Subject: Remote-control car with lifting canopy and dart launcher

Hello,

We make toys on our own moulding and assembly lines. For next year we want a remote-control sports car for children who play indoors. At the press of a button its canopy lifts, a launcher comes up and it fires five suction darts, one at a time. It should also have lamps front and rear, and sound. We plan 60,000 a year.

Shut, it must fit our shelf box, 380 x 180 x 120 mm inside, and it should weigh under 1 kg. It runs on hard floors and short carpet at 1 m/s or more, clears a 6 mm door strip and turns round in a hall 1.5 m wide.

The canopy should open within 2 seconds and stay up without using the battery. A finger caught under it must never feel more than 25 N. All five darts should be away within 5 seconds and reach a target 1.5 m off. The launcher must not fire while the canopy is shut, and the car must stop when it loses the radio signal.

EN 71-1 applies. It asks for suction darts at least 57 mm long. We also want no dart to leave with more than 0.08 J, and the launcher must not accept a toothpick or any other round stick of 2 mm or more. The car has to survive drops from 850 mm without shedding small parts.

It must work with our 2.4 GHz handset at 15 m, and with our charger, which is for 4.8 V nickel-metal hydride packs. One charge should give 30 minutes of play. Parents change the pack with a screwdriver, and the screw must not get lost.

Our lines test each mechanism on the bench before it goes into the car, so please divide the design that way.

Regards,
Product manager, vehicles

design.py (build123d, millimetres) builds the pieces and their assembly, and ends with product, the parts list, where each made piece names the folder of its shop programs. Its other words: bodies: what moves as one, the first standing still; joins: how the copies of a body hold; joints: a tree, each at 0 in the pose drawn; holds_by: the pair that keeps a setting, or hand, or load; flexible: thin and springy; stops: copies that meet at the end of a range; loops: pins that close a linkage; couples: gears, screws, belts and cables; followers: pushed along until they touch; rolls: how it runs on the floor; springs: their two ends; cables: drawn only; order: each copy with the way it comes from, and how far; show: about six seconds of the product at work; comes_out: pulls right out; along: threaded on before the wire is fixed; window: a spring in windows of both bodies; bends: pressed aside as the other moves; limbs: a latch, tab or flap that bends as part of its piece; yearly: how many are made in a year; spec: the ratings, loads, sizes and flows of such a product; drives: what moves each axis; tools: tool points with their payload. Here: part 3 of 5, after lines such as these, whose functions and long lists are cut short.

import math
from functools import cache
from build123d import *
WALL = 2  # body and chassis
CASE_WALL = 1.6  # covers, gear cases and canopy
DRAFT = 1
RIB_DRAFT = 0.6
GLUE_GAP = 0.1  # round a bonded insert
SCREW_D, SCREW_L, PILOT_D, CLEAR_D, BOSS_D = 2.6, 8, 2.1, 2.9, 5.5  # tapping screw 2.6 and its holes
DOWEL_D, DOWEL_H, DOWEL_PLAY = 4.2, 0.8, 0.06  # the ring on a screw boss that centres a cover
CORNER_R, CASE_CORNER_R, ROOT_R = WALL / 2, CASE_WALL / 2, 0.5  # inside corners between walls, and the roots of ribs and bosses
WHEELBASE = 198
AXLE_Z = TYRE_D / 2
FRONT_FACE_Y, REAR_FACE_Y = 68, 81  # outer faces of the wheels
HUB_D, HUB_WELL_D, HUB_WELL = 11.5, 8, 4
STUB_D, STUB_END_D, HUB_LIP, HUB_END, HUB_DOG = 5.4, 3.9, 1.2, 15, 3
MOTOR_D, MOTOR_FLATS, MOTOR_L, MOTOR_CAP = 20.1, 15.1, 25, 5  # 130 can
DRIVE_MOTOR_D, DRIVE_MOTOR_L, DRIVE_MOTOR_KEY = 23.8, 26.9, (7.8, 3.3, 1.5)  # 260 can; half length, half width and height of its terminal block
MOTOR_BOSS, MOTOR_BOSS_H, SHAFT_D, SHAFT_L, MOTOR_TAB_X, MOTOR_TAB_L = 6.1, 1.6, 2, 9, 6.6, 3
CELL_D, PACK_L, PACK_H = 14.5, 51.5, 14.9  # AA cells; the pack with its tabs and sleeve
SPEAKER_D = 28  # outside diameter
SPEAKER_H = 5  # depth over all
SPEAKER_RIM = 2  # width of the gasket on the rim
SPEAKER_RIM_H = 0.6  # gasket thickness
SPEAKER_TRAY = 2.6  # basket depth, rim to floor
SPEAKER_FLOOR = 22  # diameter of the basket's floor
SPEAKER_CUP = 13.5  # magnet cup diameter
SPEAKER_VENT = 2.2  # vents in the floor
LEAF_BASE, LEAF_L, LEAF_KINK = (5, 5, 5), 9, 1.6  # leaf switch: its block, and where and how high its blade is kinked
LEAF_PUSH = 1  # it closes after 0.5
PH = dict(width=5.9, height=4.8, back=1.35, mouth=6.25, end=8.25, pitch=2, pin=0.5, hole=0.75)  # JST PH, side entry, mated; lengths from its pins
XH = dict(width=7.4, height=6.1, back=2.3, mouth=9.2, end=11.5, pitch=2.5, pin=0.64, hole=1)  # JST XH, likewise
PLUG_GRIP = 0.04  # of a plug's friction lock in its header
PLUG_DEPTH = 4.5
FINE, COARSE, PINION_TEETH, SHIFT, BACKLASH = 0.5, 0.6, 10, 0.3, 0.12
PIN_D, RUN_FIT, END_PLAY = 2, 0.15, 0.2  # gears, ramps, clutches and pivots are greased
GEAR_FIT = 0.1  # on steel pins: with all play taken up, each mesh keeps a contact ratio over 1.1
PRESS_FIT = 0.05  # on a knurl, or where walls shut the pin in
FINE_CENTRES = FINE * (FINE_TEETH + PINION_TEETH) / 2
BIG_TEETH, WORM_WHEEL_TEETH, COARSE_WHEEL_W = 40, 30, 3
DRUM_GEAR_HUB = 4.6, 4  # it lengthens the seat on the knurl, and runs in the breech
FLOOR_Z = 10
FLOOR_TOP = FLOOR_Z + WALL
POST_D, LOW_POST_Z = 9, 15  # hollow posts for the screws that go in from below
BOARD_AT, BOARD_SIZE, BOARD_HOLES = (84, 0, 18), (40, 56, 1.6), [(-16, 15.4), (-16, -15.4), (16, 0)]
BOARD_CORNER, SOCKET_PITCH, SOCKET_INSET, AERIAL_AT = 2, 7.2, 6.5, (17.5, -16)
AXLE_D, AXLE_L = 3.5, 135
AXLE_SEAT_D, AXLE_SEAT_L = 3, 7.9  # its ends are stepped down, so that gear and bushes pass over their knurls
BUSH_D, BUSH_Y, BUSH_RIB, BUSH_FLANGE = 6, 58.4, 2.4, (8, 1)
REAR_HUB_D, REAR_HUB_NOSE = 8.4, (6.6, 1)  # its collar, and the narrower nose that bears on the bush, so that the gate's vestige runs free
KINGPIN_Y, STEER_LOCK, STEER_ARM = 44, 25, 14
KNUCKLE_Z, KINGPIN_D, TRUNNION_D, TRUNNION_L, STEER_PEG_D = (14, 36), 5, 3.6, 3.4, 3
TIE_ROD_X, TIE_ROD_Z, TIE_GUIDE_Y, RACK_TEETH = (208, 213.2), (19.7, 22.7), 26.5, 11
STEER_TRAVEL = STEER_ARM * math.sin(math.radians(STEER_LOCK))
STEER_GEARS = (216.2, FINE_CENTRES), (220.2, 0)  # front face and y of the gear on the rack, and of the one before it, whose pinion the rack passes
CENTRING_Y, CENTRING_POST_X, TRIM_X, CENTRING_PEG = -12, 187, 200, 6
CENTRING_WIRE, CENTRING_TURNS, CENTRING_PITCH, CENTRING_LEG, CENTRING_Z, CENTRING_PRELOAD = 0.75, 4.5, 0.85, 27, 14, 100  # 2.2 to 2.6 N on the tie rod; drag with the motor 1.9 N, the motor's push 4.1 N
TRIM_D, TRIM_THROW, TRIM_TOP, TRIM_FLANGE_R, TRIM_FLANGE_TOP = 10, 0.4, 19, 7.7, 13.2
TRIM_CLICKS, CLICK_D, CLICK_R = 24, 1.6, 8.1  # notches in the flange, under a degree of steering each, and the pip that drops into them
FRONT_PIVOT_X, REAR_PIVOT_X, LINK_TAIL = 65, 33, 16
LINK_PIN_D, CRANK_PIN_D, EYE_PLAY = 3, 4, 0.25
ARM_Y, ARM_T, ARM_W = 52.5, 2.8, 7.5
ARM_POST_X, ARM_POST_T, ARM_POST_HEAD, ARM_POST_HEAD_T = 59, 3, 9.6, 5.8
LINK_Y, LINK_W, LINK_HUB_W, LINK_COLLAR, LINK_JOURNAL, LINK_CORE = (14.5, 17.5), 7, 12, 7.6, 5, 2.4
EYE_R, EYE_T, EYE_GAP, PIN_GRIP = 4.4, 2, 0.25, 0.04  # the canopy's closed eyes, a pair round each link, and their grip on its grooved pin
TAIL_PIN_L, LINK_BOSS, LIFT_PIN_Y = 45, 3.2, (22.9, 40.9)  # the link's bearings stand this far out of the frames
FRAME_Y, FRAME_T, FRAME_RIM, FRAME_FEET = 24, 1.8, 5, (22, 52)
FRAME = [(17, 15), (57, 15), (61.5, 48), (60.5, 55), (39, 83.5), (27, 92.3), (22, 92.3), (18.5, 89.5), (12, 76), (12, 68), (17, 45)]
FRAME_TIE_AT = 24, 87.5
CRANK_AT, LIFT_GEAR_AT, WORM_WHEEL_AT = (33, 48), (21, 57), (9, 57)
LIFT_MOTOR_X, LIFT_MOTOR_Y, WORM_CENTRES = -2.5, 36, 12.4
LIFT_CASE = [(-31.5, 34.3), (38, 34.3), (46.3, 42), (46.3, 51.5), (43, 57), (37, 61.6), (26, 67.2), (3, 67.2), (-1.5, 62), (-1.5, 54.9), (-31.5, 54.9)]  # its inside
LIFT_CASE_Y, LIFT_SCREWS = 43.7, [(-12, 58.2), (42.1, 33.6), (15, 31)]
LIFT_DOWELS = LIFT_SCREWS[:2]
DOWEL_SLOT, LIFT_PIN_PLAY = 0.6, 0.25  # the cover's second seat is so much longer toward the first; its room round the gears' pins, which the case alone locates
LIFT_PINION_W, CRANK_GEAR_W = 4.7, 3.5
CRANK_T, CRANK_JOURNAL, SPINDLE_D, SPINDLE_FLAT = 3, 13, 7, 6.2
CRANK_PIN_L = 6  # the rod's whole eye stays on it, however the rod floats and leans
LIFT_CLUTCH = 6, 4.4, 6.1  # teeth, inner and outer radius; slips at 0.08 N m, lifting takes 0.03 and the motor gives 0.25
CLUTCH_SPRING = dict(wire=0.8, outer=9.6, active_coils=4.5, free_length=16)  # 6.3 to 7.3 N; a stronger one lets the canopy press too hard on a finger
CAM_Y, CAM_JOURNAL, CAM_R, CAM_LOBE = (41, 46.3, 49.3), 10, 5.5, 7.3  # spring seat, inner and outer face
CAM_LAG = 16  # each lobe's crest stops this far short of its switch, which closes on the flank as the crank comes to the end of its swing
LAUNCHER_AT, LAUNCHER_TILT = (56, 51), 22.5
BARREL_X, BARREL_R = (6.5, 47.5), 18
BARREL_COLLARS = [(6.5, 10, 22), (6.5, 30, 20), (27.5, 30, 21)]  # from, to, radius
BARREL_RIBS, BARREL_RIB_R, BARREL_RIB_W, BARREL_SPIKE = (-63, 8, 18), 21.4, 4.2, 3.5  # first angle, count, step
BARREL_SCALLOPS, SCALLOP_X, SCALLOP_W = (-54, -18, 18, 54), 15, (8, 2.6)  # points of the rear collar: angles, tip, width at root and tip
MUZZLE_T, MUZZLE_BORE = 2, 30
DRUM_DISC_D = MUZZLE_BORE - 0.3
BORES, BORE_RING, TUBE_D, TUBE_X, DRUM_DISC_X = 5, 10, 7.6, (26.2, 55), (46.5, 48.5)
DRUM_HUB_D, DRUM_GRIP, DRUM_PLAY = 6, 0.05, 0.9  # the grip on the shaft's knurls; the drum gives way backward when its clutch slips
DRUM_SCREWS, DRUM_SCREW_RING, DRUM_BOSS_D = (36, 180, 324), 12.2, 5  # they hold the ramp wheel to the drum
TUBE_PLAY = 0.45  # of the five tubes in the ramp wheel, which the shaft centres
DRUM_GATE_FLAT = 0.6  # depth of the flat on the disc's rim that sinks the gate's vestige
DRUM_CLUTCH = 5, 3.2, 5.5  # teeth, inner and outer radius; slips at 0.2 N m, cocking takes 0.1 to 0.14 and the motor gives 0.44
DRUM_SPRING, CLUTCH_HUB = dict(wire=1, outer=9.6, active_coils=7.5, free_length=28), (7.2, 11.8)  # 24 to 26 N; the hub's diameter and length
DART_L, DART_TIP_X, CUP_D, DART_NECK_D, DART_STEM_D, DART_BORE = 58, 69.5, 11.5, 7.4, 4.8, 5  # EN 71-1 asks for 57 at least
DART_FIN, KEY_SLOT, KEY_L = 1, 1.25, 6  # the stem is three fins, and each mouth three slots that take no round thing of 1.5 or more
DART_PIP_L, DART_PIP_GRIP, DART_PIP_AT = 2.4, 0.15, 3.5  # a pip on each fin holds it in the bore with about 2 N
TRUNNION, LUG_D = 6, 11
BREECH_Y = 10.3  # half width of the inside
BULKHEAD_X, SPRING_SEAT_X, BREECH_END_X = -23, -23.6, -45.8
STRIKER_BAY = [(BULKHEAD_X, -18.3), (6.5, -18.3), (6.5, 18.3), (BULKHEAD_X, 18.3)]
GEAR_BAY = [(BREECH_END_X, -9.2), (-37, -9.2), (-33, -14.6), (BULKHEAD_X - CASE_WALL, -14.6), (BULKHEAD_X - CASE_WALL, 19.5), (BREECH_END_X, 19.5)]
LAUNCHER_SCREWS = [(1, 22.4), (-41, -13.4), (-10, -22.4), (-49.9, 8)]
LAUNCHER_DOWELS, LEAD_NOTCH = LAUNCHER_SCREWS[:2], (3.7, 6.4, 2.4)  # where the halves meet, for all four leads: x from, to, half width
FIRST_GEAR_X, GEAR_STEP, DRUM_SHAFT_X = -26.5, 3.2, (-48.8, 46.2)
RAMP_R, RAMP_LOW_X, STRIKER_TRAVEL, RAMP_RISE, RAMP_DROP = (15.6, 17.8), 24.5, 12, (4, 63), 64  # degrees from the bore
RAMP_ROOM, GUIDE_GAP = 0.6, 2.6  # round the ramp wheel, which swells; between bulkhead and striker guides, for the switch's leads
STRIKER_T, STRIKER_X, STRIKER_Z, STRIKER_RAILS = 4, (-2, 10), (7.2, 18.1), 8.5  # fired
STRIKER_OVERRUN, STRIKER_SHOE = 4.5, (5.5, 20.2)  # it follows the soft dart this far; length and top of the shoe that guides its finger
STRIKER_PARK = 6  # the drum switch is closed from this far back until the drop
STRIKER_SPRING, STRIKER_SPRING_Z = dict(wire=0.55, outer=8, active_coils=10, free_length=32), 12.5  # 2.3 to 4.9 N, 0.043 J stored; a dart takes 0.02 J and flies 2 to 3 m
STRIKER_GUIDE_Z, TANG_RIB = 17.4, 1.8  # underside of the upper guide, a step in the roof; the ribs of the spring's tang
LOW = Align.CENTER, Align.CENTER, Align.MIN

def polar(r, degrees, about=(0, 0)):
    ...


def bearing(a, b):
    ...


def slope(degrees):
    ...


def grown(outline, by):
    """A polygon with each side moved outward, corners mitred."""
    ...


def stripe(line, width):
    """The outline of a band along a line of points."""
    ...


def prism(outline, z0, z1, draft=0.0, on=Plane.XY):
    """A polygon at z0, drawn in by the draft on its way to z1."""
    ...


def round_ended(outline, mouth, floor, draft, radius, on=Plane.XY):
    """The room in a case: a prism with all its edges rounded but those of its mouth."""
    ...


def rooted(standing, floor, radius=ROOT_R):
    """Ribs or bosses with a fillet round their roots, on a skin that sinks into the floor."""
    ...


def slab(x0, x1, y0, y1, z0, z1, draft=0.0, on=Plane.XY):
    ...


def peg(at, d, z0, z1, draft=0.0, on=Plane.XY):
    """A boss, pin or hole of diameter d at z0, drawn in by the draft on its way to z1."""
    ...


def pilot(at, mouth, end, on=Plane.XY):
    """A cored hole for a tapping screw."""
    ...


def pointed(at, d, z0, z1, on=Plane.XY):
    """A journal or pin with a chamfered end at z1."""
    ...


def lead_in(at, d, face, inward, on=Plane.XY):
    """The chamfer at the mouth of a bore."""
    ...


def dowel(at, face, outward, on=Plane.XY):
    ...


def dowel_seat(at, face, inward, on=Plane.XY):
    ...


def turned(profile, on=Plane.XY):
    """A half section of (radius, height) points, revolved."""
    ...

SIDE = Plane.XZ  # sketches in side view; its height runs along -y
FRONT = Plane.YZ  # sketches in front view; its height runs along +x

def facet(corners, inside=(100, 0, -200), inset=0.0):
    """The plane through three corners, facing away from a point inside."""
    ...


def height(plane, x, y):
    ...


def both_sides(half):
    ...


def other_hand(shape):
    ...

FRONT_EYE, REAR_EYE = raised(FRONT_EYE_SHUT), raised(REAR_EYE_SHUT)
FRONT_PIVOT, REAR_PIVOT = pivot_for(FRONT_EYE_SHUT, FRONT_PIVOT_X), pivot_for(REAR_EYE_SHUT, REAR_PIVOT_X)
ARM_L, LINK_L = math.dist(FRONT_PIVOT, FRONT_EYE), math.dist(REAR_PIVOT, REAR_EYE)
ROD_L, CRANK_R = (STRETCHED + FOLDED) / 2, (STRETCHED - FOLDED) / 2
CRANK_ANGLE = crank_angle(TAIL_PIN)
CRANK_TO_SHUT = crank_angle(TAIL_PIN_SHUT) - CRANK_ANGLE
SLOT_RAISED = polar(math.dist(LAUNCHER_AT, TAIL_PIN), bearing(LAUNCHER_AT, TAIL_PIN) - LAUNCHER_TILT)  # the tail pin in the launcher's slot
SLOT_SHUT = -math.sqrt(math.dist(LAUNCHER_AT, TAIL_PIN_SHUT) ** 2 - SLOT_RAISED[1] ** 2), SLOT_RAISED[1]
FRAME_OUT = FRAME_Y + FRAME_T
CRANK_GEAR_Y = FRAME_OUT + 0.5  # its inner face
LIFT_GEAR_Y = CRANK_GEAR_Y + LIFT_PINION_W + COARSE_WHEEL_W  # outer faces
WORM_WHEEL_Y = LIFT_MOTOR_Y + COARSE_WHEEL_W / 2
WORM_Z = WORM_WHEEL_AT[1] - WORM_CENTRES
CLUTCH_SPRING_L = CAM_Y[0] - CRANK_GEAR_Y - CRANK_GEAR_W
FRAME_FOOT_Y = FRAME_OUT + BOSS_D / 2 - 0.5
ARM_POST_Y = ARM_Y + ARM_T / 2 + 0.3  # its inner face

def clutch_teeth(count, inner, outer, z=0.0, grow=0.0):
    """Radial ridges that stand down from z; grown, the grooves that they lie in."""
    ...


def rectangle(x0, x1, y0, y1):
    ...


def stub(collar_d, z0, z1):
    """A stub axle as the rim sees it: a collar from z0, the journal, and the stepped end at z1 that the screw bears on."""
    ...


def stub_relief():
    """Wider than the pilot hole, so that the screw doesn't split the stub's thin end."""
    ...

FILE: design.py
def make_rear_hub():
    """In the rim's coordinates: pressed on the axle, with two dogs that turn the rim."""
    z0, (nose_d, nose_l) = BUSH_Y + BUSH_FLANGE[1] + END_PLAY - REAR_FACE_Y, REAR_HUB_NOSE
    with BuildPart() as hub:
        add([stub(REAR_HUB_D, z0 + nose_l, -HUB_WELL - 0.1), peg((0, 0), nose_d, z0 + nose_l, z0, 3)])
        add(slab(-4, 4, -1.22, 1.22, -HUB_END - 1, HUB_DOG - HUB_END - 0.3, RIB_DRAFT) & peg((0, 0), 8, -30, 0))
        add([peg((0, 0), AXLE_SEAT_D - PRESS_FIT, z0, AXLE_L / 2 - REAR_FACE_Y), peg((0, 0), AXLE_D, z0, z0 + 0.6, 30), peg((0, 0), PILOT_D, 0, -HUB_END), stub_relief()], mode=Mode.SUBTRACT)
    return hub.part

def make_knuckle_left():
    """About its kingpin; the stub axle points along y."""
    z0, z1 = KNUCKLE_Z
    wheel = Plane((0, FRONT_FACE_Y - KINGPIN_Y, AXLE_Z), (1, 0, 0), (0, 1, 0))
    arm_top, back = TIE_ROD_Z[0] - END_PLAY, KINGPIN_D / 2 + 0.3
    with BuildPart() as knuckle:
        add([peg((0, 0), KINGPIN_D, z0, z1), pointed((0, 0), TRUNNION_D, z0, z0 - TRUNNION_L), pointed((0, 0), TRUNNION_D, z1, z1 + TRUNNION_L)])
        add(wheel * stub(7, KINGPIN_Y - FRONT_FACE_Y, END_PLAY - HUB_WELL))
        add(peg((0, AXLE_Z), 7, 0, back, DRAFT, SIDE))
        add([prism(rectangle(0, STEER_ARM + 2, arm_top - 3, arm_top), 0, side * (KINGPIN_D / 2 - 0.1), DRAFT, SIDE) for side in (1, -1)])
        add(pointed((STEER_ARM, 0), STEER_PEG_D, arm_top - 1, TIE_ROD_Z[1] + 0.3))
        add([peg((0, 0), PILOT_D, 0, -HUB_WELL - 8.8, on=wheel), peg((0, 0), 2.6, KINGPIN_Y - FRONT_FACE_Y - back, -HUB_WELL - 10, DRAFT, wheel), wheel * stub_relief()], mode=Mode.SUBTRACT)
    return knuckle.part


def make_knuckle_right():
    return other_hand(make_knuckle_left())


def make_tie_rod():
    (x0, x1), (z0, z1) = TIE_ROD_X, TIE_ROD_Z
    pitch, line = math.pi * FINE, AXLE_Z - FINE * (PINION_TEETH / 2 + SHIFT)
    root, tip = line - 1.25 * FINE, line + 0.9 * FINE
    half = lambda z: pitch / 4 - BACKLASH / 2 + (line - z) * slope(20)
    flanks = [(STEER_GEARS[0][1] + (k - RACK_TEETH // 2) * pitch + side * half(z), z) for k in range(RACK_TEETH) for side, z in ((-1, root), (-1, tip), (1, tip), (1, root))]
    reach = STEER_ARM * (1 - math.cos(math.radians(STEER_LOCK)))
    slot_x, stop_y = WHEELBASE + STEER_ARM - reach / 2, TIE_GUIDE_Y + CASE_WALL / 2 + STEER_TRAVEL + 0.03
    with BuildPart() as rod:
        with BuildSketch(Plane.XY.offset(z0)):
            Polygon(*rectangle(x0, x1, -KINGPIN_Y, KINGPIN_Y), align=None)
            with Locations((slot_x, KINGPIN_Y), (slot_x, -KINGPIN_Y)):
                SlotCenterToCenter(reach + 0.3, STEER_PEG_D + 3.2)
                SlotCenterToCenter(reach + 0.3, STEER_PEG_D + EYE_PLAY, mode=Mode.SUBTRACT)
            with Locations(*[((x0 + x1) / 2, side * (stop_y + 1)) for side in (1, -1)]):
                Rectangle(x1 - x0 + 3.6, 2)  # stops
        extrude(amount=z1 - z0)
        add(prism([(flanks[0][0], z1 - 0.5), *flanks, (flanks[-1][0], z1 - 0.5)], x0 + 1.6, x1, on=FRONT))
        add(slab(x0 + 1.5, x0 + 3.5, CENTRING_Y - CENTRING_PEG / 2 - 0.03, CENTRING_Y + CENTRING_PEG / 2 + 0.03, z0, CENTRING_Z - 1.2, RIB_DRAFT))  # the peg between the spring's legs
    return rod.part


def make_trim_knob():
    """An eccentric peg between the spring's legs, on a notched flange, with a pointer under the floor."""
    barrel = (TRIM_D - RUN_FIT) / 2
    with BuildPart() as knob:
        add(turned([(0, FLOOR_Z), (barrel - 0.3, FLOOR_Z), (barrel, FLOOR_Z + 0.3), (barrel, FLOOR_TOP), (TRIM_FLANGE_R, FLOOR_TOP), (TRIM_FLANGE_R, TRIM_FLANGE_TOP), (0, TRIM_FLANGE_TOP)]))
        add([peg(polar(CLICK_R, k * 360 / TRIM_CLICKS - 90), CLICK_D + 0.04, FLOOR_TOP, TRIM_FLANGE_TOP) for k in range(TRIM_CLICKS)], mode=Mode.SUBTRACT)
        add([peg((TRIM_THROW, 0), CENTRING_PEG + 0.04, FLOOR_TOP + 1, TRIM_TOP, RIB_DRAFT), prism([(-4.3, -1.2), (4.5, -0.6), (4.5, 0.6), (-4.3, 1.2)], FLOOR_Z + 0.5, FLOOR_Z - 2.2, 3)])
        add(peg((TRIM_THROW, 0), 3, TRIM_TOP, FLOOR_Z + 1.6, RIB_DRAFT), mode=Mode.SUBTRACT)
    return knob.part


def make_centring_spring():
    """A torsion spring whose parallel legs point along x; its turns are drawn as one sleeve"""
    r, rise = (CENTRING_PEG + CENTRING_WIRE) / 2, CENTRING_TURNS * CENTRING_PITCH
    with BuildPart() as spring:
        add(turned(rectangle(r - CENTRING_WIRE / 2, r + CENTRING_WIRE / 2, -CENTRING_WIRE / 2, rise + CENTRING_WIRE / 2)))
        add([peg(at, CENTRING_WIRE - 0.01, 0, CENTRING_LEG, on=FRONT) for at in ((r, 0), (-r, rise))])
    return spring.part


def coil(spring, length):
    """The room that a coil spring's turns fill"""
    return turned(rectangle(spring["outer"] / 2 - spring["wire"], spring["outer"] / 2, 0, length))


def make_clutch_spring():
    return coil(CLUTCH_SPRING, CLUTCH_SPRING_L)


# ================================================================ Lift
def bar(length, width, z0, z1, draft=0.0):
    """A round-ended link from the origin along x."""
    with BuildPart() as part:
        with BuildSketch(Plane.XY.offset(z0)), Locations((length / 2, 0)):
            SlotCenterToCenter(length, width)
        extrude(amount=z1 - z0, taper=draft)
    return part.part


def make_lift_arm():
    with BuildPart() as arm:
        add(bar(ARM_L, ARM_W, 0, ARM_T / 2, 25))
        mirror(about=Plane.XY)
        with Locations((0, 0), (ARM_L, 0)):
            Cylinder((LINK_PIN_D + EYE_PLAY + 0.05) / 2, ARM_T, mode=Mode.SUBTRACT)
    return arm.part


def make_arm_post_left():
    (x, z), half, mid = FRONT_PIVOT, ARM_POST_HEAD / 2 - 0.8, ARM_POST_Y + ARM_POST_T / 2
    knee = z - (x - ARM_POST_X) * slope(bearing(FRONT_PIVOT, FRONT_EYE))
    with BuildPart() as post:
        add(prism(stripe([(ARM_POST_X, LOW_POST_Z + 4), (ARM_POST_X, knee), (x, z)], 2 * half), -ARM_POST_Y, -ARM_POST_Y - ARM_POST_T, 3, SIDE))
        add(peg(FRONT_PIVOT, ARM_POST_HEAD, -ARM_POST_Y, -ARM_POST_Y - ARM_POST_HEAD_T, 6, SIDE))
        add([slab(ARM_POST_X - half, ARM_POST_X + half, LOW_POST_Z, LOW_POST_Z + 8.5, -ARM_POST_Y, -mid + side * BOSS_D / 2, RIB_DRAFT, SIDE) for side in (1, -1)])  # foot
        add([peg((ARM_POST_X, mid), PILOT_D, LOW_POST_Z, LOW_POST_Z + 7), peg(FRONT_PIVOT, LINK_PIN_D - PIN_GRIP, -ARM_POST_Y, 0.8 - ARM_POST_Y - ARM_POST_HEAD_T, on=SIDE)], mode=Mode.SUBTRACT)
    return post.part


def make_arm_post_right():
    return other_hand(make_arm_post_left())


def make_rear_link():
    """Its pivot is the y axis and it points along x."""
    (y0, y1), end = LINK_Y, FRAME_OUT + LINK_BOSS + 0.3
    stations = (-LINK_TAIL, LINK_W), (0, LINK_HUB_W), (LINK_L, LINK_W)
    with BuildPart() as half:
        with BuildSketch(SIDE.offset(-y0)):
            Polygon(*[(x, -w / 2) for x, w in stations], *[(x, w / 2) for x, w in stations[::-1]], align=None)
            with Locations((-LINK_TAIL, 0), (LINK_L, 0)):
                Circle(LINK_W / 2)
        extrude(amount=y0 - y1)
        add(slab(-30, 70, y0, y1, 0, 7, DRAFT) + slab(-30, 70, y0, y1, 0, -7, DRAFT), mode=Mode.INTERSECT)
        add([slab(14, LINK_L - 7, 0, y0 + 1, -1, 1), peg((0, 0), LINK_COLLAR, -y1 + 1, END_PLAY - FRAME_Y, on=SIDE), pointed((0, 0), LINK_JOURNAL, -y1, -end, SIDE)])
        add([peg((-LINK_TAIL, 0), LINK_PIN_D - PRESS_FIT, -y0, -y1, on=SIDE), peg((LINK_L, 0), LINK_PIN_D + EYE_PLAY, -y0, -y1, on=SIDE), peg((0, 0), LINK_CORE, -end, -y0 - 1.5, RIB_DRAFT, SIDE)], mode=Mode.SUBTRACT)
    return both_sides(half.part)


ROD_Y = LINK_Y[1] + 0.3, FRAME_Y - 0.4 - CRANK_T - 0.3


def make_lift_rod():
    """From the link's tail pin to the crank pin."""
    with BuildPart() as rod:
        add([bar(ROD_L, LINK_W, 0, ROD_Y[1] - ROD_Y[0], DRAFT), peg((0, 0), LINK_W - 0.8, 0, FRAME_Y - 0.3 - ROD_Y[0], DRAFT)])
        add([peg((0, 0), LINK_PIN_D + EYE_PLAY, 0, 10), peg((ROD_L, 0), CRANK_PIN_D + EYE_PLAY, 0, 10), lead_in((ROD_L, 0), CRANK_PIN_D + EYE_PLAY, ROD_Y[1] - ROD_Y[0], -1)], mode=Mode.SUBTRACT)
    return rod.part


def make_crank():
    """z runs inward from the face that carries the clutch teeth."""
    web, end = CRANK_GEAR_Y - FRAME_Y + 0.4, CRANK_GEAR_Y - CAM_Y[1] - 1
    with BuildPart() as crank:
        add([peg((0, 0), CRANK_JOURNAL, 0, web), peg((0, 0), CRANK_JOURNAL + 2, web, web + CRANK_T), bar(CRANK_R, LINK_W, web, web + CRANK_T)])
        add([pointed((CRANK_R, 0), CRANK_PIN_D, web + CRANK_T, web + CRANK_T + CRANK_PIN_L), peg((0, 0), SPINDLE_D, 0, end, 0.55), *clutch_teeth(*LIFT_CLUTCH)])
        add(slab(-5, 5, SPINDLE_FLAT - SPINDLE_D / 2, 5, CRANK_GEAR_Y - CAM_Y[0], end), mode=Mode.SUBTRACT)  # the flat that turns the cam
        add([peg((0, 0), 8.4, web + CRANK_T, 2.2, 3), peg((0, 0), PILOT_D, end, end + 8), peg((0, 0), 3.6, 3, end + 9, RIB_DRAFT)], mode=Mode.SUBTRACT)
    return crank.part


def make_lift_cam():
    """Seats the clutch spring, runs in the cover and works the two switches; z runs inward from its outer face."""
    seat, inner, outer = CAM_Y
    lobes = [polar(CAM_LOBE - 3.5, toward - CRANK_ANGLE) for toward in (CAM_LAG - 90, 90 - CAM_LAG - CRANK_TO_SHUT)]  # down when raised, up when shut
    with BuildPart() as cam:
        add([peg((0, 0), 2 * CAM_R, 0, outer - inner), *[peg(at, 7, 0, outer - inner) for at in lobes], peg((0, 0), CAM_JOURNAL, outer - inner, outer - seat, RIB_DRAFT)])
        add([peg((0, 0), SPINDLE_D - 0.1, outer - seat, WALL, RIB_DRAFT) - slab(-5, 5, SPINDLE_FLAT - SPINDLE_D / 2 + 0.05, 5, 0, 10), peg((0, 0), CLEAR_D, 0, WALL)], mode=Mode.SUBTRACT)
    return cam.part


FRAME_FACE = Plane((0, FRAME_OUT, 0), (1, 0, 0), (0, 1, 0))  # the left frame's outer face
FRAME_BEARINGS = (LAUNCHER_AT, TRUNNION, 1.2), (REAR_PIVOT, LINK_JOURNAL, LINK_BOSS)  # place, journal, height of the boss


def frame_mouths():
    """What is sunk into the left frame's inner face."""
    return [dowel_seat(FRAME_TIE_AT, -FRAME_Y, -1, SIDE), *[lead_in(at, d + EYE_PLAY, -FRAME_Y, -1, SIDE) for at, d, _ in FRAME_BEARINGS]]


def side_frame():
    """The left one's plate, rim, feet and bearing bosses."""
    with BuildPart() as frame:
        add(prism(FRAME, -FRAME_Y, -FRAME_OUT - FRAME_RIM, RIB_DRAFT, SIDE))
        add(round_ended(grown(FRAME, -CASE_WALL), -FRAME_OUT - FRAME_RIM, -FRAME_OUT, RIB_DRAFT, CASE_CORNER_R, SIDE), mode=Mode.SUBTRACT)
        add([slab(x - BOSS_D / 2, x + BOSS_D / 2, LOW_POST_Z, LOW_POST_Z + 8.2, -FRAME_Y, -FRAME_FOOT_Y - BOSS_D / 2, RIB_DRAFT, SIDE) for x in FRAME_FEET])
        add([peg(at, d + 3.4, -FRAME_Y, -FRAME_OUT - boss, DRAFT, SIDE) for at, d, boss in FRAME_BEARINGS])
        add([*[peg(at, d + EYE_PLAY, -FRAME_Y, -FRAME_OUT - boss, on=SIDE) for at, d, boss in FRAME_BEARINGS], peg(FRAME_TIE_AT, CLEAR_D, -FRAME_Y, -FRAME_OUT, on=SIDE), *frame_mouths()], mode=Mode.SUBTRACT)
        add([peg((x, FRAME_FOOT_Y), PILOT_D, LOW_POST_Z, LOW_POST_Z + 6.8) for x in FRAME_FEET], mode=Mode.SUBTRACT)
    return frame.part


def make_side_frame():
    return other_hand(side_frame())


def make_frame_tie():
    """Screwed between the tops of both frames, so that they can't spread; it lies along y."""
    neck, r = FRAME_Y - 9, BOSS_D / 2 - 0.2
    with BuildPart() as half:
        add([peg((0, 0), BOSS_D, -neck, -FRAME_Y, on=SIDE), dowel((0, 0), -FRAME_Y, -1, SIDE)])
        add([prism(section, 0, -neck, on=SIDE) for section in ([(-r, 0), (0.1 - r, -0.9), (r - 0.1, -0.9), (r, 0), (r - 0.1, 0.9), (0.1 - r, 0.9)], [(-1, 0), (-0.8, -r), (0.8, -r), (1, 0), (0.8, r), (-0.8, r)])])
        add(peg((0, 0), PILOT_D, -FRAME_Y - DOWEL_H, -neck - 1.5, on=SIDE), mode=Mode.SUBTRACT)
    return both_sides(half.part)


def make_lift_case():
    """The left side frame, with the lift's gearbox on its outside."""
    top, back = -LIFT_CASE_Y, LIFT_MOTOR_X - MOTOR_L
    pin_seats = (LIFT_GEAR_AT, CRANK_GEAR_Y - END_PLAY), (WORM_WHEEL_AT, WORM_WHEEL_Y - COARSE_WHEEL_W - LIFT_PINION_W - END_PLAY)
    wall = lambda x0, x1, z0, z1, y: slab(x0, x1, z0, z1, -y, 0.5 - FRAME_OUT, -RIB_DRAFT, SIDE)
    gearbox = prism(grown(LIFT_CASE, CASE_WALL), top, -FRAME_Y, -RIB_DRAFT, SIDE)
    with BuildPart() as case:
        add(side_frame())
        add(rooted(gearbox, FRAME_FACE, CASE_CORNER_R) & prism(grown(FRAME, -CASE_WALL / 2), -FRAME_Y - 0.5, -FRAME_OUT - CASE_WALL, on=SIDE))
        add([gearbox, *[peg(at, BOSS_D, top, -FRAME_Y, -RIB_DRAFT, SIDE) for at in LIFT_SCREWS]])
        add(round_ended(LIFT_CASE, top, -FRAME_OUT, RIB_DRAFT, CASE_CORNER_R, SIDE), mode=Mode.SUBTRACT)
        add([rooted(wall(x, x + 1.2, WORM_Z - 11, WORM_Z + 11, LIFT_MOTOR_Y - MOTOR_FLATS / 2 - 0.02), FRAME_FACE) for x in (back + 7, back + 19)])
        add([rooted(end, FRAME_FACE) for end in (wall(LIFT_MOTOR_X + 0.15, LIFT_MOTOR_X + 1.6, WORM_Z - 11, WORM_Z + 6, LIFT_MOTOR_Y + 4), wall(back - 1.6, back - 0.15, WORM_Z - 11, WORM_Z + 11, LIFT_MOTOR_Y - 3.4))])
        add([peg(at, 5, -y, 0.5 - FRAME_OUT, -RIB_DRAFT, SIDE) for at, y in pin_seats])
        add([*[peg(at, 4.6, -FRAME_Y, 1.2 - LIFT_PIN_Y[0], DRAFT, SIDE) for at, _ in pin_seats], *[dowel(at, top, -1, SIDE) for at in LIFT_DOWELS]])
        add([peg((LIFT_MOTOR_Y, WORM_Z), MOTOR_BOSS + 0.1, LIFT_MOTOR_X, LIFT_MOTOR_X + 2, on=FRONT), slab(LIFT_MOTOR_X - 1, LIFT_MOTOR_X + 3, WORM_Z - MOTOR_BOSS / 2 - 0.05, WORM_Z + MOTOR_BOSS / 2 + 0.05, -LIFT_MOTOR_Y, top, -2, SIDE) & slab(LIFT_MOTOR_X, LIFT_MOTOR_X + 2, 0, 60, 0, 60)], mode=Mode.SUBTRACT)
        add(slab(back - 8, back - 3, WORM_Z - 8.5, WORM_Z + 8.5, top, 2 - LIFT_MOTOR_Y, DRAFT, SIDE), mode=Mode.SUBTRACT)  # way out for the motor's leads
        add([peg(CRANK_AT, CRANK_JOURNAL + RUN_FIT, -FRAME_Y, -FRAME_OUT, on=SIDE), *[cut for at, y in pin_seats for cut in (peg(at, PIN_D - PRESS_FIT, -LIFT_PIN_Y[0], -y, -RIB_DRAFT / 2, SIDE), lead_in(at, PIN_D - 0.2, -y, 1, SIDE))]], mode=Mode.SUBTRACT)
        add([hole for at in LIFT_SCREWS for hole in (pilot(at, top - DOWEL_H, top + 8, SIDE), peg(at, 2.8, top + 9.5, -FRAME_Y, -RIB_DRAFT, SIDE))], mode=Mode.SUBTRACT)
    return case.part


def lift_switch_planes():
    """Raised and shut: the leaf switches lie under and over the cam, their blades point forward."""
    y, reach = LIFT_CASE_Y + CASE_WALL + LEAF_BASE[2] / 2, CAM_LOBE - LEAF_PUSH + LEAF_KINK
    return [Plane((CRANK_AT[0] - LEAF_L, y, CRANK_AT[1] + side * reach), (1, 0, 0), (0, -side, 0)) for side in (-1, 1)]


def make_lift_cover():
    inner, outer = -LIFT_CASE_Y, -LIFT_CASE_Y - CASE_WALL
    pin_seats = (LIFT_GEAR_AT, LIFT_GEAR_Y + END_PLAY), (WORM_WHEEL_AT, WORM_WHEEL_Y + END_PLAY)
    with BuildPart() as cover:
        add([prism(grown(LIFT_CASE, CASE_WALL), inner, outer, on=SIDE), *[peg(at, BOSS_D + 1, inner, outer, on=SIDE) for at in LIFT_SCREWS]])
        add([peg(at, 4.4, -y, inner - 0.5, -RIB_DRAFT, SIDE) for at, y in pin_seats])
        add([plane * slab(-LEAF_BASE[0], 0, LEAF_BASE[1] - 0.95, LEAF_BASE[1] + 0.25, *sorted((side * 3, 0))) for plane, side in zip(lift_switch_planes(), (-1, 1))])  # fences for the switches
        add([peg(CRANK_AT, CAM_JOURNAL + RUN_FIT, inner, outer, on=SIDE), *[peg(at, CLEAR_D, inner, outer, on=SIDE) for at in LIFT_SCREWS], dowel_seat(LIFT_DOWELS[0], inner, -1, SIDE)], mode=Mode.SUBTRACT)
        with BuildSketch(SIDE.offset(inner)), Locations(LIFT_DOWELS[1]):
            SlotCenterToCenter(DOWEL_SLOT, DOWEL_D + DOWEL_PLAY, rotation=bearing(*LIFT_DOWELS))
        extrude(amount=-DOWEL_H, mode=Mode.SUBTRACT)
        add([cut for at, y in pin_seats for cut in (peg(at, PIN_D + LIFT_PIN_PLAY, -y, -LIFT_PIN_Y[1] - 0.2, on=SIDE), lead_in(at, PIN_D + LIFT_PIN_PLAY - 0.2, -y, -1, SIDE))], mode=Mode.SUBTRACT)
    return cover.part


# ================================================================ Launcher
ALONG = Plane((0, 0, 0), (0, 0, 1), (1, 0, 0))  # turned pieces: their z runs along the barrels, their x points up
BORE_STEP = 360 / BORES
DRUM_ANGLE = BORE_STEP / 2  # one dart lies at the bottom; the striker is half way up its ramp
RAMP_MID = sum(RAMP_R) / 2
DRUM_SWITCH_AT = -13.5, STRIKER_SPRING["outer"] / 2 + LEAF_KINK + 0.45, STRIKER_SPRING_Z


def ramp_face():
    """The slope of the ramp that lies behind the bore at angle 0, in the ramp wheel's coordinates."""
    low, high = RAMP_RISE
    a, b = Vector(*polar(RAMP_MID, -low), RAMP_LOW_X), Vector(*polar(RAMP_MID, -high), RAMP_LOW_X - STRIKER_TRAVEL)
    return facet((a, b, a + Vector(*polar(1, -(low + high) / 2), 0)), (0, 0, 100))


def cocked():
    """How far the ramp holds the striker back: its finger's round tip lies against the slope."""
    face = Plane(Rot(0, 0, DRUM_ANGLE) * ramp_face().location)
    tip = STRIKER_T / 2
    return RAMP_LOW_X - tip - min(height(face.offset(tip), r, 0) for r in (RAMP_R[0], RAMP_R[1])) + 0.02


def breech_bearing():
    return peg((0, 0), DRUM_GEAR_HUB[0] + GEAR_FIT, BREECH_END_X - CASE_WALL - 1, BREECH_END_X + 0.5, on=FRONT)


def lead_notch():
    x0, x1, half_w = LEAD_NOTCH
    return slab(x0, x1, STRIKER_BAY[0][1] - CASE_WALL - 0.5, STRIKER_BAY[0][1] + 0.5, half_w, -half_w, on=SIDE)


def launcher_half():
    """The left half, less its screw bosses."""
    barrel = lambda x0, x1, r: peg((0, 0), 2 * r, x0, x1, on=FRONT) & slab(x0, x1, -30, 30, 0, -30, RIB_DRAFT, SIDE)
    (back, front), bore = BARREL_X, RAMP_R[1] + RAMP_ROOM
    first, count, step = BARREL_RIBS
    strips = [(BARREL_RIB_R * math.sin(math.radians(a)), math.cos(math.radians(a))) for a in range(first, first + count * step, step)]
    wall = lambda x0, x1, z0, z1, y=0: slab(x0, x1, z0, z1, -y, -BREECH_Y - 0.5, -RIB_DRAFT, SIDE)
    flank = SIDE.offset(-BREECH_Y)  # the inside of the breech
    lay_front = FIRST_GEAR_X - GEAR_STEP + END_PLAY
    gear_wall, guide, guides_from = BULKHEAD_X - CASE_WALL + 0.5, STRIKER_T / 2 + 0.15, BULKHEAD_X + GUIDE_GAP
    (shoe_l, shoe_top), (root, tip) = STRIKER_SHOE, SCALLOP_W
    with BuildPart() as half:
        add([barrel(back, front, BARREL_R), *[barrel(*collar) for collar in BARREL_COLLARS]])
        add([slab(9, 28, z - BARREL_RIB_W * c / 2 - 0.4, z + BARREL_RIB_W * c / 2 + 0.4, 0, -23, 1.5, SIDE) & peg((0, 0), 2 * BARREL_RIB_R, 9, 28, on=FRONT) for z, c in strips])
        add([prism([(29, z * 0.9 - 1.6 * c), (30.5 + BARREL_SPIKE, z * 0.9 - 0.7), (30.5 + BARREL_SPIKE, z * 0.9 + 0.7), (29, z * 0.9 + 1.6 * c)], 0, -23, DRAFT, SIDE) & peg((0, 0), 41.6, 29, 35, 20, FRONT) for z, c in strips])
        for z, c in (polar(1, 90 - a) for a in BARREL_SCALLOPS):
            r = BARREL_COLLARS[0][2]
            add(prism([(9, r * z - root * c / 2), (SCALLOP_X, r * z - tip * c / 2), (SCALLOP_X, r * z + tip * c / 2), (9, r * z + root * c / 2)], 0, -23, DRAFT, SIDE) & peg((0, 0), 2 * r, 8, 16, on=FRONT))
        add(slab(back - 1.8, RAMP_LOW_X + 3.5, BARREL_R, shoe_top + CASE_WALL, 0, -guide - CASE_WALL, DRAFT, SIDE))  # the rib over the striker's shoe
        add([prism(grown(room, CASE_WALL), 0, -BREECH_Y - CASE_WALL, DRAFT, SIDE) for room in (STRIKER_BAY, GEAR_BAY)])
        add([peg((0, 0), LUG_D + 0.5, -BREECH_Y, END_PLAY - FRAME_Y, DRAFT, SIDE), slab(0, 8, -4, 4, -BREECH_Y, -21.4, DRAFT, SIDE), pointed((0, 0), TRUNNION, -BREECH_Y, -FRAME_OUT - 1.5, SIDE)])
        add(peg((0, 0), LUG_D - 3.4, -BREECH_Y, 2.2 - FRAME_Y, DRAFT, SIDE) + peg((0, 0), TRUNNION - 3, -BREECH_Y, -FRAME_OUT, DRAFT, SIDE), mode=Mode.SUBTRACT)
        add([barrel(back + CASE_WALL, TUBE_X[0] + WALL + END_PLAY, bore), barrel(back + CASE_WALL, front + 1, BARREL_R - CASE_WALL)], mode=Mode.SUBTRACT)  # the step takes the ramp wheel's thrust
        add([round_ended(room, 0, -BREECH_Y, RIB_DRAFT, CASE_CORNER_R, SIDE) for room in (STRIKER_BAY, GEAR_BAY)], mode=Mode.SUBTRACT)
        # striker guides, motor ribs and gear spacers
        add([rooted(rail, flank) for rail in (wall(guides_from, 7, 5.5, STRIKER_Z[0] - 0.2), wall(guides_from, 7, 6, STRIKER_Z[0] + 0.8, guide), wall(BULKHEAD_X - 0.5, 7, STRIKER_GUIDE_Z, STRIKER_Z[1] + 0.5, guide))])
        add([rooted(wall(BULKHEAD_X - 0.5, -5, MOTOR_FLATS / 2 - FINE_CENTRES + 0.15, -1.4, 2), flank), wall(BULKHEAD_X + MOTOR_L + 0.2, BULKHEAD_X + MOTOR_L + 1.6, -19, -FINE_CENTRES - 3.6)])
        add([wall(lay_front, gear_wall, FINE_CENTRES - 1.7, FINE_CENTRES + 1.9), wall(FIRST_GEAR_X + END_PLAY, gear_wall, -1.9, 1.9), slab(LAY_PIN_X - 1.2, BREECH_END_X - 0.5, FINE_CENTRES - 2.2, FINE_CENTRES + 2.2, 0, -2, DRAFT, SIDE)])
        add([peg((0, 0), PIN_D + GEAR_FIT, BREECH_END_X, 10, on=FRONT), breech_bearing(), peg((0, FINE_CENTRES), PIN_D + 0.04, LAY_PIN_X - 0.1, LAY_PIN_X + 20.1, on=FRONT), peg((0, -FINE_CENTRES), MOTOR_BOSS + 0.1, BULKHEAD_X - 2, BULKHEAD_X + 1, on=FRONT)], mode=Mode.SUBTRACT)
        add(peg((0, STRIKER_SPRING_Z), STRIKER_SPRING["outer"] + 0.3, SPRING_SEAT_X, BULKHEAD_X + 1, on=FRONT), mode=Mode.SUBTRACT)  # the spring's seat
        # ways for the striker, its shoe and its switch cam, and for the leads
        add([slab(5, 10, STRIKER_Z[0] - 0.2, STRIKER_Z[1] + 0.2, 0, -guide, on=SIDE), slab(RAMP_LOW_X - shoe_l - STRIKER_TRAVEL - 0.4, RAMP_LOW_X + 0.8, STRIKER_Z[1] - 1, shoe_top + 0.2, 0, -guide, on=SIDE)], mode=Mode.SUBTRACT)
        add([slab(5, 10, STRIKER_SPRING_Z - 1.5, STRIKER_SPRING_Z + 1.5, 0, -DRUM_SWITCH_AT[1], on=SIDE), lead_notch()], mode=Mode.SUBTRACT)
    return half.part


LAY_PIN_X = BREECH_END_X - 1.4


@cache
def make_launcher_left():
    (x0, z), (x1, _) = SLOT_SHUT, SLOT_RAISED
    sx, sy, sz = DRUM_SWITCH_AT
    with BuildPart() as half:
        add(launcher_half())
        add([peg(at, BOSS_D + 1, 0, -8.5, DRAFT, SIDE) for at in LAUNCHER_SCREWS])
        add(prism([(x0 - 6, 20), (x1 + 7, 19), (x1 + 4.5, z + 5.5), (x0 - 4.5, z + 5.5)], 0, -3, DRAFT, SIDE))  # the fin that the link's tail pin tilts
        with BuildSketch(SIDE), Locations(((x0 + x1) / 2, z)):
            SlotCenterToCenter(x1 - x0 + 1, LINK_PIN_D + EYE_PLAY)
        extrude(amount=-3, mode=Mode.SUBTRACT)
        add(slab(sx - LEAF_BASE[0], sx, sz - 2, sz + 2, -sy - LEAF_BASE[1] + 1, -BREECH_Y - 0.5, on=SIDE))  # seat for the drum switch, with room for its tags behind it
        add([dowel(at, 0, 1, SIDE) for at in LAUNCHER_DOWELS])
        add([pilot(at, DOWEL_H, -7.2, SIDE) for at in LAUNCHER_SCREWS], mode=Mode.SUBTRACT)
    return half.part


@cache
def make_launcher_right():
    with BuildPart() as half:
        add(other_hand(launcher_half()))
        add([peg(at, BOSS_D + 1, 0, WALL, DRAFT, SIDE) for at in LAUNCHER_SCREWS])
        add([*[peg(at, CLEAR_D, 0, WALL, on=SIDE) for at in LAUNCHER_SCREWS], *[dowel_seat(at, 0, 1, SIDE) for at in LAUNCHER_DOWELS]], mode=Mode.SUBTRACT)
    return half.part


def make_muzzle_ring():
    x, r, bore = BARREL_X[1], BARREL_R, MUZZLE_BORE / 2
    spigot = r - CASE_WALL - GLUE_GAP / 2
    with BuildPart() as ring:
        add(turned([(bore, x - 3), (spigot - 0.3, x - 3), (spigot, x - 2.6), (spigot, x), (r, x), (r, x + MUZZLE_T), (bore + 0.6, x + MUZZLE_T), (bore + 0.05, x + 1)]))
        fillet(ring.edges().group_by(Axis.Z)[-1].sort_by(SortBy.RADIUS)[-1], 0.8)
    return ring.part


def bore_places():
    return [polar(BORE_RING, k * BORE_STEP) for k in range(BORES)]


def fins(reach, root, tip):
    """The outline of three fins, one along y, this wide at root and tip."""
    return [point for a in (90, 210, 330) for point in (polar(root / 2 / math.sin(math.radians(60)), a - 60), *[polar(tip / 2, a + side * 90, polar(reach, a)) for side in (-1, 1)])]


def drum_screw_places():
    return [polar(DRUM_SCREW_RING, a) for a in DRUM_SCREWS]

def make_drum():
    """It runs loose on its shaft, and the clutch turns it by the ramp wheel."""
    (back, front), (disc0, disc1), key = TUBE_X, DRUM_DISC_X, TUBE_X[1] - KEY_L
    with BuildPart() as bore:
        add(prism(fins(DART_BORE, KEY_SLOT, KEY_SLOT), key, front, -RIB_DRAFT) & peg((0, 0), DART_BORE, key, front, -RIB_DRAFT))
        add([peg((0, 0), DART_BORE, key, back, -0.5), peg((0, 0), DART_BORE + 1, front, front - 2, 45)])
    with BuildPart() as drum:
        add([peg((0, 0), DRUM_DISC_D, disc1, disc0, DRAFT), peg((0, 0), 5, disc0, disc0 - 4.5, RIB_DRAFT), peg((0, 0), 5, disc1, disc1 + 0.8, 45)])
        add([tube for at in bore_places() for tube in (peg(at, TUBE_D, disc1, front, RIB_DRAFT), peg(at, TUBE_D, disc0, back, RIB_DRAFT))])
        add([peg(at, DRUM_BOSS_D, disc0, back + WALL, 0.5) for at in drum_screw_places()])
        add([Rot(0, 0, k * BORE_STEP) * Pos(BORE_RING, 0) * bore.part for k in range(BORES)], mode=Mode.SUBTRACT)
        add([pilot(at, back + WALL, disc0 - 6) for at in drum_screw_places()], mode=Mode.SUBTRACT)
        add(slab(-BORE_RING, BORE_RING, DRUM_DISC_D / 2 - DRUM_GATE_FLAT, DRUM_DISC_D, disc1, disc0, -DRAFT), mode=Mode.SUBTRACT)
        add([peg((0, 0), PIN_D + GEAR_FIT, disc0 - 4.5, DRUM_SHAFT_X[1] + 1), lead_in((0, 0), PIN_D + GEAR_FIT, disc0 - 4.5, 1)], mode=Mode.SUBTRACT)
    return drum.part


def make_clutch_hub():
    """Pressed on the drum's shaft; a spring holds its teeth in the ramp wheel's grooves."""
    face, (d, length) = TUBE_X[0] + WALL, CLUTCH_HUB
    with BuildPart() as hub:
        add([peg((0, 0), 2 * DRUM_CLUTCH[2] + 0.6, face, face + WALL), peg((0, 0), d, face + WALL, face + length, DRAFT), *clutch_teeth(*DRUM_CLUTCH, face)])
        add([peg((0, 0), PIN_D - DRUM_GRIP, face, face + length), lead_in((0, 0), PIN_D - DRUM_GRIP, face, 1)], mode=Mode.SUBTRACT)
    return hub.part


DRUM_SPRING_X = TUBE_X[0] + 2 * WALL, DRUM_DISC_X[0]


def make_drum_spring():
    return coil(DRUM_SPRING, DRUM_SPRING_X[1] - DRUM_SPRING_X[0])


def make_ramp_wheel():
    """Five ramps, each with a slope, a flat and a sheer drop, keyed by the drum's tubes."""
    back, (inner, outer), top = TUBE_X[0], RAMP_R, RAMP_LOW_X - STRIKER_TRAVEL
    heel = BARREL_X[0] + CASE_WALL + DRUM_PLAY  # its sleeve reaches back to the barrel's wall
    bore = (PIN_D + GEAR_FIT) / 2
    with BuildPart() as ramp:
        add(turned([(inner - 0.07, back), (outer + 0.07, back), (outer - 0.07, top), (inner + 0.07, top)]))
        add(prism([(0, 0), (40, 0), polar(40, -RAMP_DROP)], back, top - 1, RIB_DRAFT), mode=Mode.INTERSECT)
        split(bisect_by=ramp_face(), keep=Keep.BOTTOM)
    with BuildPart() as wheel:
        add(turned([(1.55, heel), (DRUM_HUB_D / 2 - 0.2, heel), (DRUM_HUB_D / 2, back), (inner - 0.2, back), (inner - 0.2, RAMP_LOW_X), (outer + 0.1, RAMP_LOW_X), (outer + 0.15, back + WALL), (bore, back + WALL), (bore, back - 1), (1.35, back - 1.5)]))
        add([Rot(0, 0, k * BORE_STEP) * ramp.part for k in range(BORES)])
        add([peg(at, TUBE_D - 2 * (DRUM_DISC_X[0] - back) * slope(RIB_DRAFT) + TUBE_PLAY, back, back + WALL) for at in bore_places()], mode=Mode.SUBTRACT)
        add([*[peg(at, CLEAR_D, back, back + WALL) for at in drum_screw_places()], *clutch_teeth(*DRUM_CLUTCH, back + WALL, 0.02)], mode=Mode.SUBTRACT)
    return wheel.part


def make_striker():
    """As fired, in the launcher's coordinates. Its finger is round toward the ramp and square where it drops off; a shoe on top of the finger and two rails guide it, and a ribbed tang its spring."""
    (x0, x1), (z0, z1), half = STRIKER_X, STRIKER_Z, STRIKER_T / 2
    nose, tang, tail, room = DART_TIP_X - DART_L + STRIKER_OVERRUN, STRIKER_SPRING_Z, x0 - STRIKER_RAILS, STRIKER_SPRING["outer"] / 2 + 0.2
    finger = RAMP_R[0] - 0.2
    with BuildPart() as striker:
        add(prism([(tail, z0), (x1, z0), (x1, BORE_RING - 1.6), (nose, BORE_RING - 1.6), (nose, BORE_RING + 1.6), (x1, BORE_RING + 1.6), (x1, finger), (RAMP_LOW_X - half, finger), (RAMP_LOW_X - half, z1), (tail, z1),
                   (tail, tang + room), (x0, tang + room), (x0, tang - room), (tail, tang - room)], -half, half, on=SIDE))
        ribs = slab(tail, x0, z0, z1, -TANG_RIB / 2, TANG_RIB / 2, on=SIDE) + [slab(tail - 1, x0 + 1, tang - TANG_RIB / 2, tang + TANG_RIB / 2, 0, side * room, DRAFT, SIDE) for side in (-1, 1)]
        add(pointed((0, tang), STRIKER_SPRING["outer"] - 2 * STRIKER_SPRING["wire"] - 0.6, x0, tail, on=FRONT) & ribs)
        add([peg((RAMP_LOW_X - half, 0), STRIKER_T, finger, z1), slab(RAMP_LOW_X - half, RAMP_LOW_X, -half, 0, finger, z1)])
        add(slab(RAMP_LOW_X - STRIKER_SHOE[0], RAMP_LOW_X, z1, STRIKER_SHOE[1], -half, half, on=SIDE))
        kink, top = DRUM_SWITCH_AT[0] + LEAF_L, DRUM_SWITCH_AT[1] - LEAF_KINK + LEAF_PUSH
        closes, ends = kink + STRIKER_PARK + 1, kink + STRIKER_TRAVEL + 0.8
        add(prism([(closes - 3.8, half - 0.5), (ends + 1, half - 0.5), (ends, top), (closes, top)], tang - 1, tang + 1))  # the cam for the drum switch
    return striker.part


def make_striker_spring():
    return coil(STRIKER_SPRING, STRIKER_X[0] - cocked() - SPRING_SEAT_X)


def make_dart():
    """z runs from its tail to the suction cup."""
    seat, cup, neck, stem = DART_L - DART_TIP_X + TUBE_X[1], CUP_D / 2, DART_NECK_D / 2, DART_STEM_D / 2
    pip = seat - DART_PIP_AT
    with BuildPart() as dart:
        with BuildSketch(Plane.XZ):
            with BuildLine():
                Polyline((0, DART_L - 2.6), (0, 0), (stem - 0.5, 0), (stem, 1), (stem, pip - DART_PIP_L / 2), (DART_BORE / 2 + DART_PIP_GRIP, pip), (stem, pip + DART_PIP_L / 2), (stem, seat), (neck - 0.1, seat), (neck, DART_L - 4.5))
                ThreePointArc((neck, DART_L - 4.5), (neck + 0.6, DART_L - 2.6), (cup, DART_L - 0.6))
                Polyline((cup, DART_L - 0.6), (cup, DART_L), (cup - 0.6, DART_L))
                TangentArc((0, DART_L - 2.6), (cup - 0.6, DART_L), tangent=(1, 0))
            make_face()
        revolve(axis=Axis.Z)
        add(peg((0, 0), DART_NECK_D, 0, seat) - prism(fins(neck + 1, DART_FIN + 0.05, DART_FIN - 0.15), 0, seat), mode=Mode.SUBTRACT)
    return dart.part


# ================================================================ Board and bought parts
def socket_series(name):
    return XH if name in ("battery", "switch") else PH


def socket_places():
    """The middle of each header's pins on the board, and the way that its leads leave."""
    w, l, _ = BOARD_SIZE
    wider = (XH["width"] - PH["width"]) / 2
    shift = {"battery": wider, "fire": -wider, "tail lamps": -wider, "steer": wider, "head lamps": wider}
    left, right, rear = ["drum", "lift", "raised", "shut", "battery"], ["fire", "tail lamps", "switch", "steer", "head lamps"], ["speaker", "drive"]
    return {**{name: ((k - 2) * SOCKET_PITCH + shift.get(name, 0), l / 2 - SOCKET_INSET, 90) for k, name in enumerate(left)},
            **{name: ((k - 2) * SOCKET_PITCH + shift.get(name, 0), SOCKET_INSET - l / 2, -90) for k, name in enumerate(right)},
            **{name: (SOCKET_INSET - w / 2, (2 * k - 1) * SOCKET_PITCH, 180) for k, name in enumerate(rear)}}


def make_board():
    w, l, t = BOARD_SIZE
    with BuildPart() as board:
        with BuildSketch():
            RectangleRounded(w, l, BOARD_CORNER)
            with Locations(*BOARD_HOLES):
                Circle(2.7 / 2, mode=Mode.SUBTRACT)
            for name, (x, y, way) in socket_places().items():
                with Locations(*[polar(side * socket_series(name)["pitch"] / 2, way + 90, (x, y)) for side in (1, -1)]):
                    Circle(socket_series(name)["hole"] / 2, mode=Mode.SUBTRACT)
            with Locations(AERIAL_AT):
                Circle(0.35, mode=Mode.SUBTRACT)
        extrude(amount=t)
    return board.part


def plug_nose(width, height, mouth, **_):
    return slab(mouth - PLUG_DEPTH, mouth, 0.6 - width / 2, width / 2 - 0.6, 0.8, height - 0.6) + slab(mouth - PLUG_DEPTH, mouth, -0.5, 0.5, height - 0.6, height - 0.3)  # with its key


def header(width, height, back, mouth, pitch, pin, **_):
    """A side-entry header; its mouth faces along x."""
    with BuildPart() as part:
        add(slab(-back, mouth, -width / 2, width / 2, 0, height))
        add([slab(-pin / 2, pin / 2, y - pin / 2, y + pin / 2, -3.4, 0) for y in (-pitch / 2, pitch / 2)])
        add(plug_nose(width, height, mouth), mode=Mode.SUBTRACT)
    return part.part


def housing(width, height, mouth, end, **_):
    with BuildPart() as part:
        add([plug_nose(width + PLUG_GRIP, height, mouth), slab(mouth, end, 0.25 - width / 2, width / 2 - 0.25, 0.5, height - 0.3)])
    return part.part


def make_socket():
    return header(**PH)


def make_power_socket():
    return header(**XH)


def make_plug():
    return housing(**PH)


def make_power_plug():
    return housing(**XH)


def make_motor():
    with BuildPart() as motor:
        for shrink, top, length in ((0, 0, MOTOR_L - MOTOR_CAP), (1, MOTOR_CAP - MOTOR_L, MOTOR_CAP)):
            with BuildSketch(Plane.XY.offset(top)):
                Circle((MOTOR_D - shrink) / 2)
                Rectangle(MOTOR_D + 1, MOTOR_FLATS - shrink, mode=Mode.INTERSECT)
            extrude(amount=-length)
        fillet(motor.faces().sort_by(Axis.Z)[-1].edges(), 0.9)
        add(peg((0, 0), MOTOR_BOSS, -MOTOR_L - MOTOR_TAB_L / 2, MOTOR_BOSS_H))
        add([slab(x - 0.2, x + 0.2, -1, 1, -MOTOR_L - MOTOR_TAB_L, -MOTOR_L) for x in (-MOTOR_TAB_X, MOTOR_TAB_X)])
        add(peg((0, 0), SHAFT_D + 0.04, -2.6, MOTOR_BOSS_H), mode=Mode.SUBTRACT)
    return motor.part


def make_drive_motor():
    long, wide, high = DRIVE_MOTOR_KEY
    with BuildPart() as motor:
        add([peg((0, 0), DRIVE_MOTOR_D, 0, MOTOR_CAP - DRIVE_MOTOR_L), peg((0, 0), DRIVE_MOTOR_D - 1, MOTOR_CAP - DRIVE_MOTOR_L, -DRIVE_MOTOR_L)])
        fillet(motor.faces().sort_by(Axis.Z)[-1].edges(), 0.9)
        add([peg((0, 0), MOTOR_BOSS, 0, MOTOR_BOSS_H), slab(-long, long, -wide, wide, -DRIVE_MOTOR_L, -DRIVE_MOTOR_L - high)])
        add([slab(x - 0.2, x + 0.2, -1, 1, -DRIVE_MOTOR_L - MOTOR_TAB_L, -DRIVE_MOTOR_L) for x in (-MOTOR_TAB_X, MOTOR_TAB_X)])
        add(peg((0, 0), SHAFT_D + 0.04, -2.6, MOTOR_BOSS_H), mode=Mode.SUBTRACT)
    return motor.part


def make_motor_shaft():
    """Its knurl is not drawn"""
    with BuildPart() as part:
        add(peg((0, 0), SHAFT_D, -2.5, SHAFT_L))
        chamfer(part.edges().group_by(Axis.Z)[-1], 0.2)
    return part.part


def make_capacitor():
    """In the motor's coordinates: it lies behind the end cap, its leads soldered to the two tabs."""
    z = -MOTOR_L - MOTOR_TAB_L + 0.5
    with BuildPart() as capacitor:
        add([slab(-2, 2, -1.5, 1.5, z - 1.1, z + 0.9), peg((0, z), 0.5, 0.2 - MOTOR_TAB_X, MOTOR_TAB_X - 0.2, on=FRONT)])
    return capacitor.part


def make_battery():
    """Four AA-size cells side by side in a sleeve; they lie along x."""
    with BuildPart() as pack:
        with BuildSketch(FRONT):
            with GridLocations(CELL_D, 1, 4, 1):
                Circle(PACK_H / 2)
            Rectangle(3 * CELL_D, CELL_D - 2.5)
        extrude(amount=PACK_L / 2, both=True)
    return pack.part


def make_battery_plug():
    """JST SM pair, mated."""
    with BuildPart() as plug:
        Box(24, 7.4, 6.4, align=LOW)
        add(slab(-6, 5, -2, 2, 6.4, 9, 10))
    return plug.part


def make_speaker_basket():
    a, b, g = SPEAKER_D / 2 - SPEAKER_RIM - 0.8, SPEAKER_FLOOR / 2, -SPEAKER_RIM_H
    with BuildPart() as basket:
        with BuildSketch(Plane.XZ):  # 0.5 mm sheet, pressed to a tray with a flat rim
            with BuildLine():
                Polyline((0, -SPEAKER_TRAY), (b, -SPEAKER_TRAY), (a, g), (SPEAKER_D / 2, g), (SPEAKER_D / 2, g - 0.5), (a + 0.5, g - 0.5), (b + 0.4, -SPEAKER_TRAY - 0.5), (0, -SPEAKER_TRAY - 0.5), close=True)
            make_face()
        revolve(axis=Axis.Z)
        with PolarLocations((SPEAKER_CUP + SPEAKER_FLOOR) / 4, 6):
            Cylinder(SPEAKER_VENT / 2, 100, mode=Mode.SUBTRACT)
        with Locations((0, 0, -SPEAKER_H)):
            Cylinder(SPEAKER_CUP / 2, SPEAKER_H - SPEAKER_TRAY, align=(Align.CENTER, Align.CENTER, Align.MIN))  # the magnet in its cup
        fillet(basket.edges().group_by(Axis.Z)[0], 0.5)
    return basket.part


def make_speaker_cone():
    a, g, c = SPEAKER_D / 2 - SPEAKER_RIM, -SPEAKER_RIM_H, SPEAKER_CUP * 0.36
    roll, low = 0.07 * SPEAKER_D, -SPEAKER_TRAY + 0.6
    with BuildPart() as cone:
        with BuildSketch(Plane.XZ):  # rim, roll, cone and dome: one curve drawn twice, 0.25 mm apart
            with BuildLine():
                for up in (0, 0.25):
                    Line((a - 0.02, g + up), (a - 0.8, g + up))
                    ThreePointArc((a - 0.8, g + up), (a - 0.8 - roll / 2, g + up + 0.1 * roll), (a - 0.8 - roll, g + up))
                    Line((a - 0.8 - roll, g + up), (c, low + up))
                    ThreePointArc((c, low + up), (c / 2, low + up + 0.19 * c), (0, low + up + 0.25 * c))
                Line((a - 0.02, g), (a - 0.02, g + 0.25))
                Line((0, low + 0.25 * c), (0, low + 0.25 * c + 0.25))
            make_face()
        revolve(axis=Axis.Z)
    return cone.part


def make_speaker_gasket():
    with BuildPart() as gasket:
        Cylinder(SPEAKER_D / 2, SPEAKER_RIM_H, align=(Align.CENTER, Align.CENTER, Align.MAX))
        Cylinder(SPEAKER_D / 2 - SPEAKER_RIM, SPEAKER_RIM_H, align=(Align.CENTER, Align.CENTER, Align.MAX), mode=Mode.SUBTRACT)
    return gasket.part


def make_speaker_terminals():
    wide = (SPEAKER_FLOOR - SPEAKER_CUP) / 2 - 0.6
    with BuildPart() as terminals:
        with Locations((0, -(SPEAKER_FLOOR + SPEAKER_CUP) / 4, -SPEAKER_TRAY - 0.5)):
            Box(SPEAKER_CUP * 0.38, wide, 0.6, align=(Align.CENTER, Align.CENTER, Align.MAX))
        with Locations((-SPEAKER_CUP * 0.1, -(SPEAKER_FLOOR + SPEAKER_CUP) / 4, -SPEAKER_TRAY - 1.1), (SPEAKER_CUP * 0.1, -(SPEAKER_FLOOR + SPEAKER_CUP) / 4, -SPEAKER_TRAY - 1.1)):
            Cylinder(min(wide, SPEAKER_CUP * 0.2) * 0.4, 0.2, align=(Align.CENTER, Align.CENTER, Align.MAX))  # solder
    return terminals.part
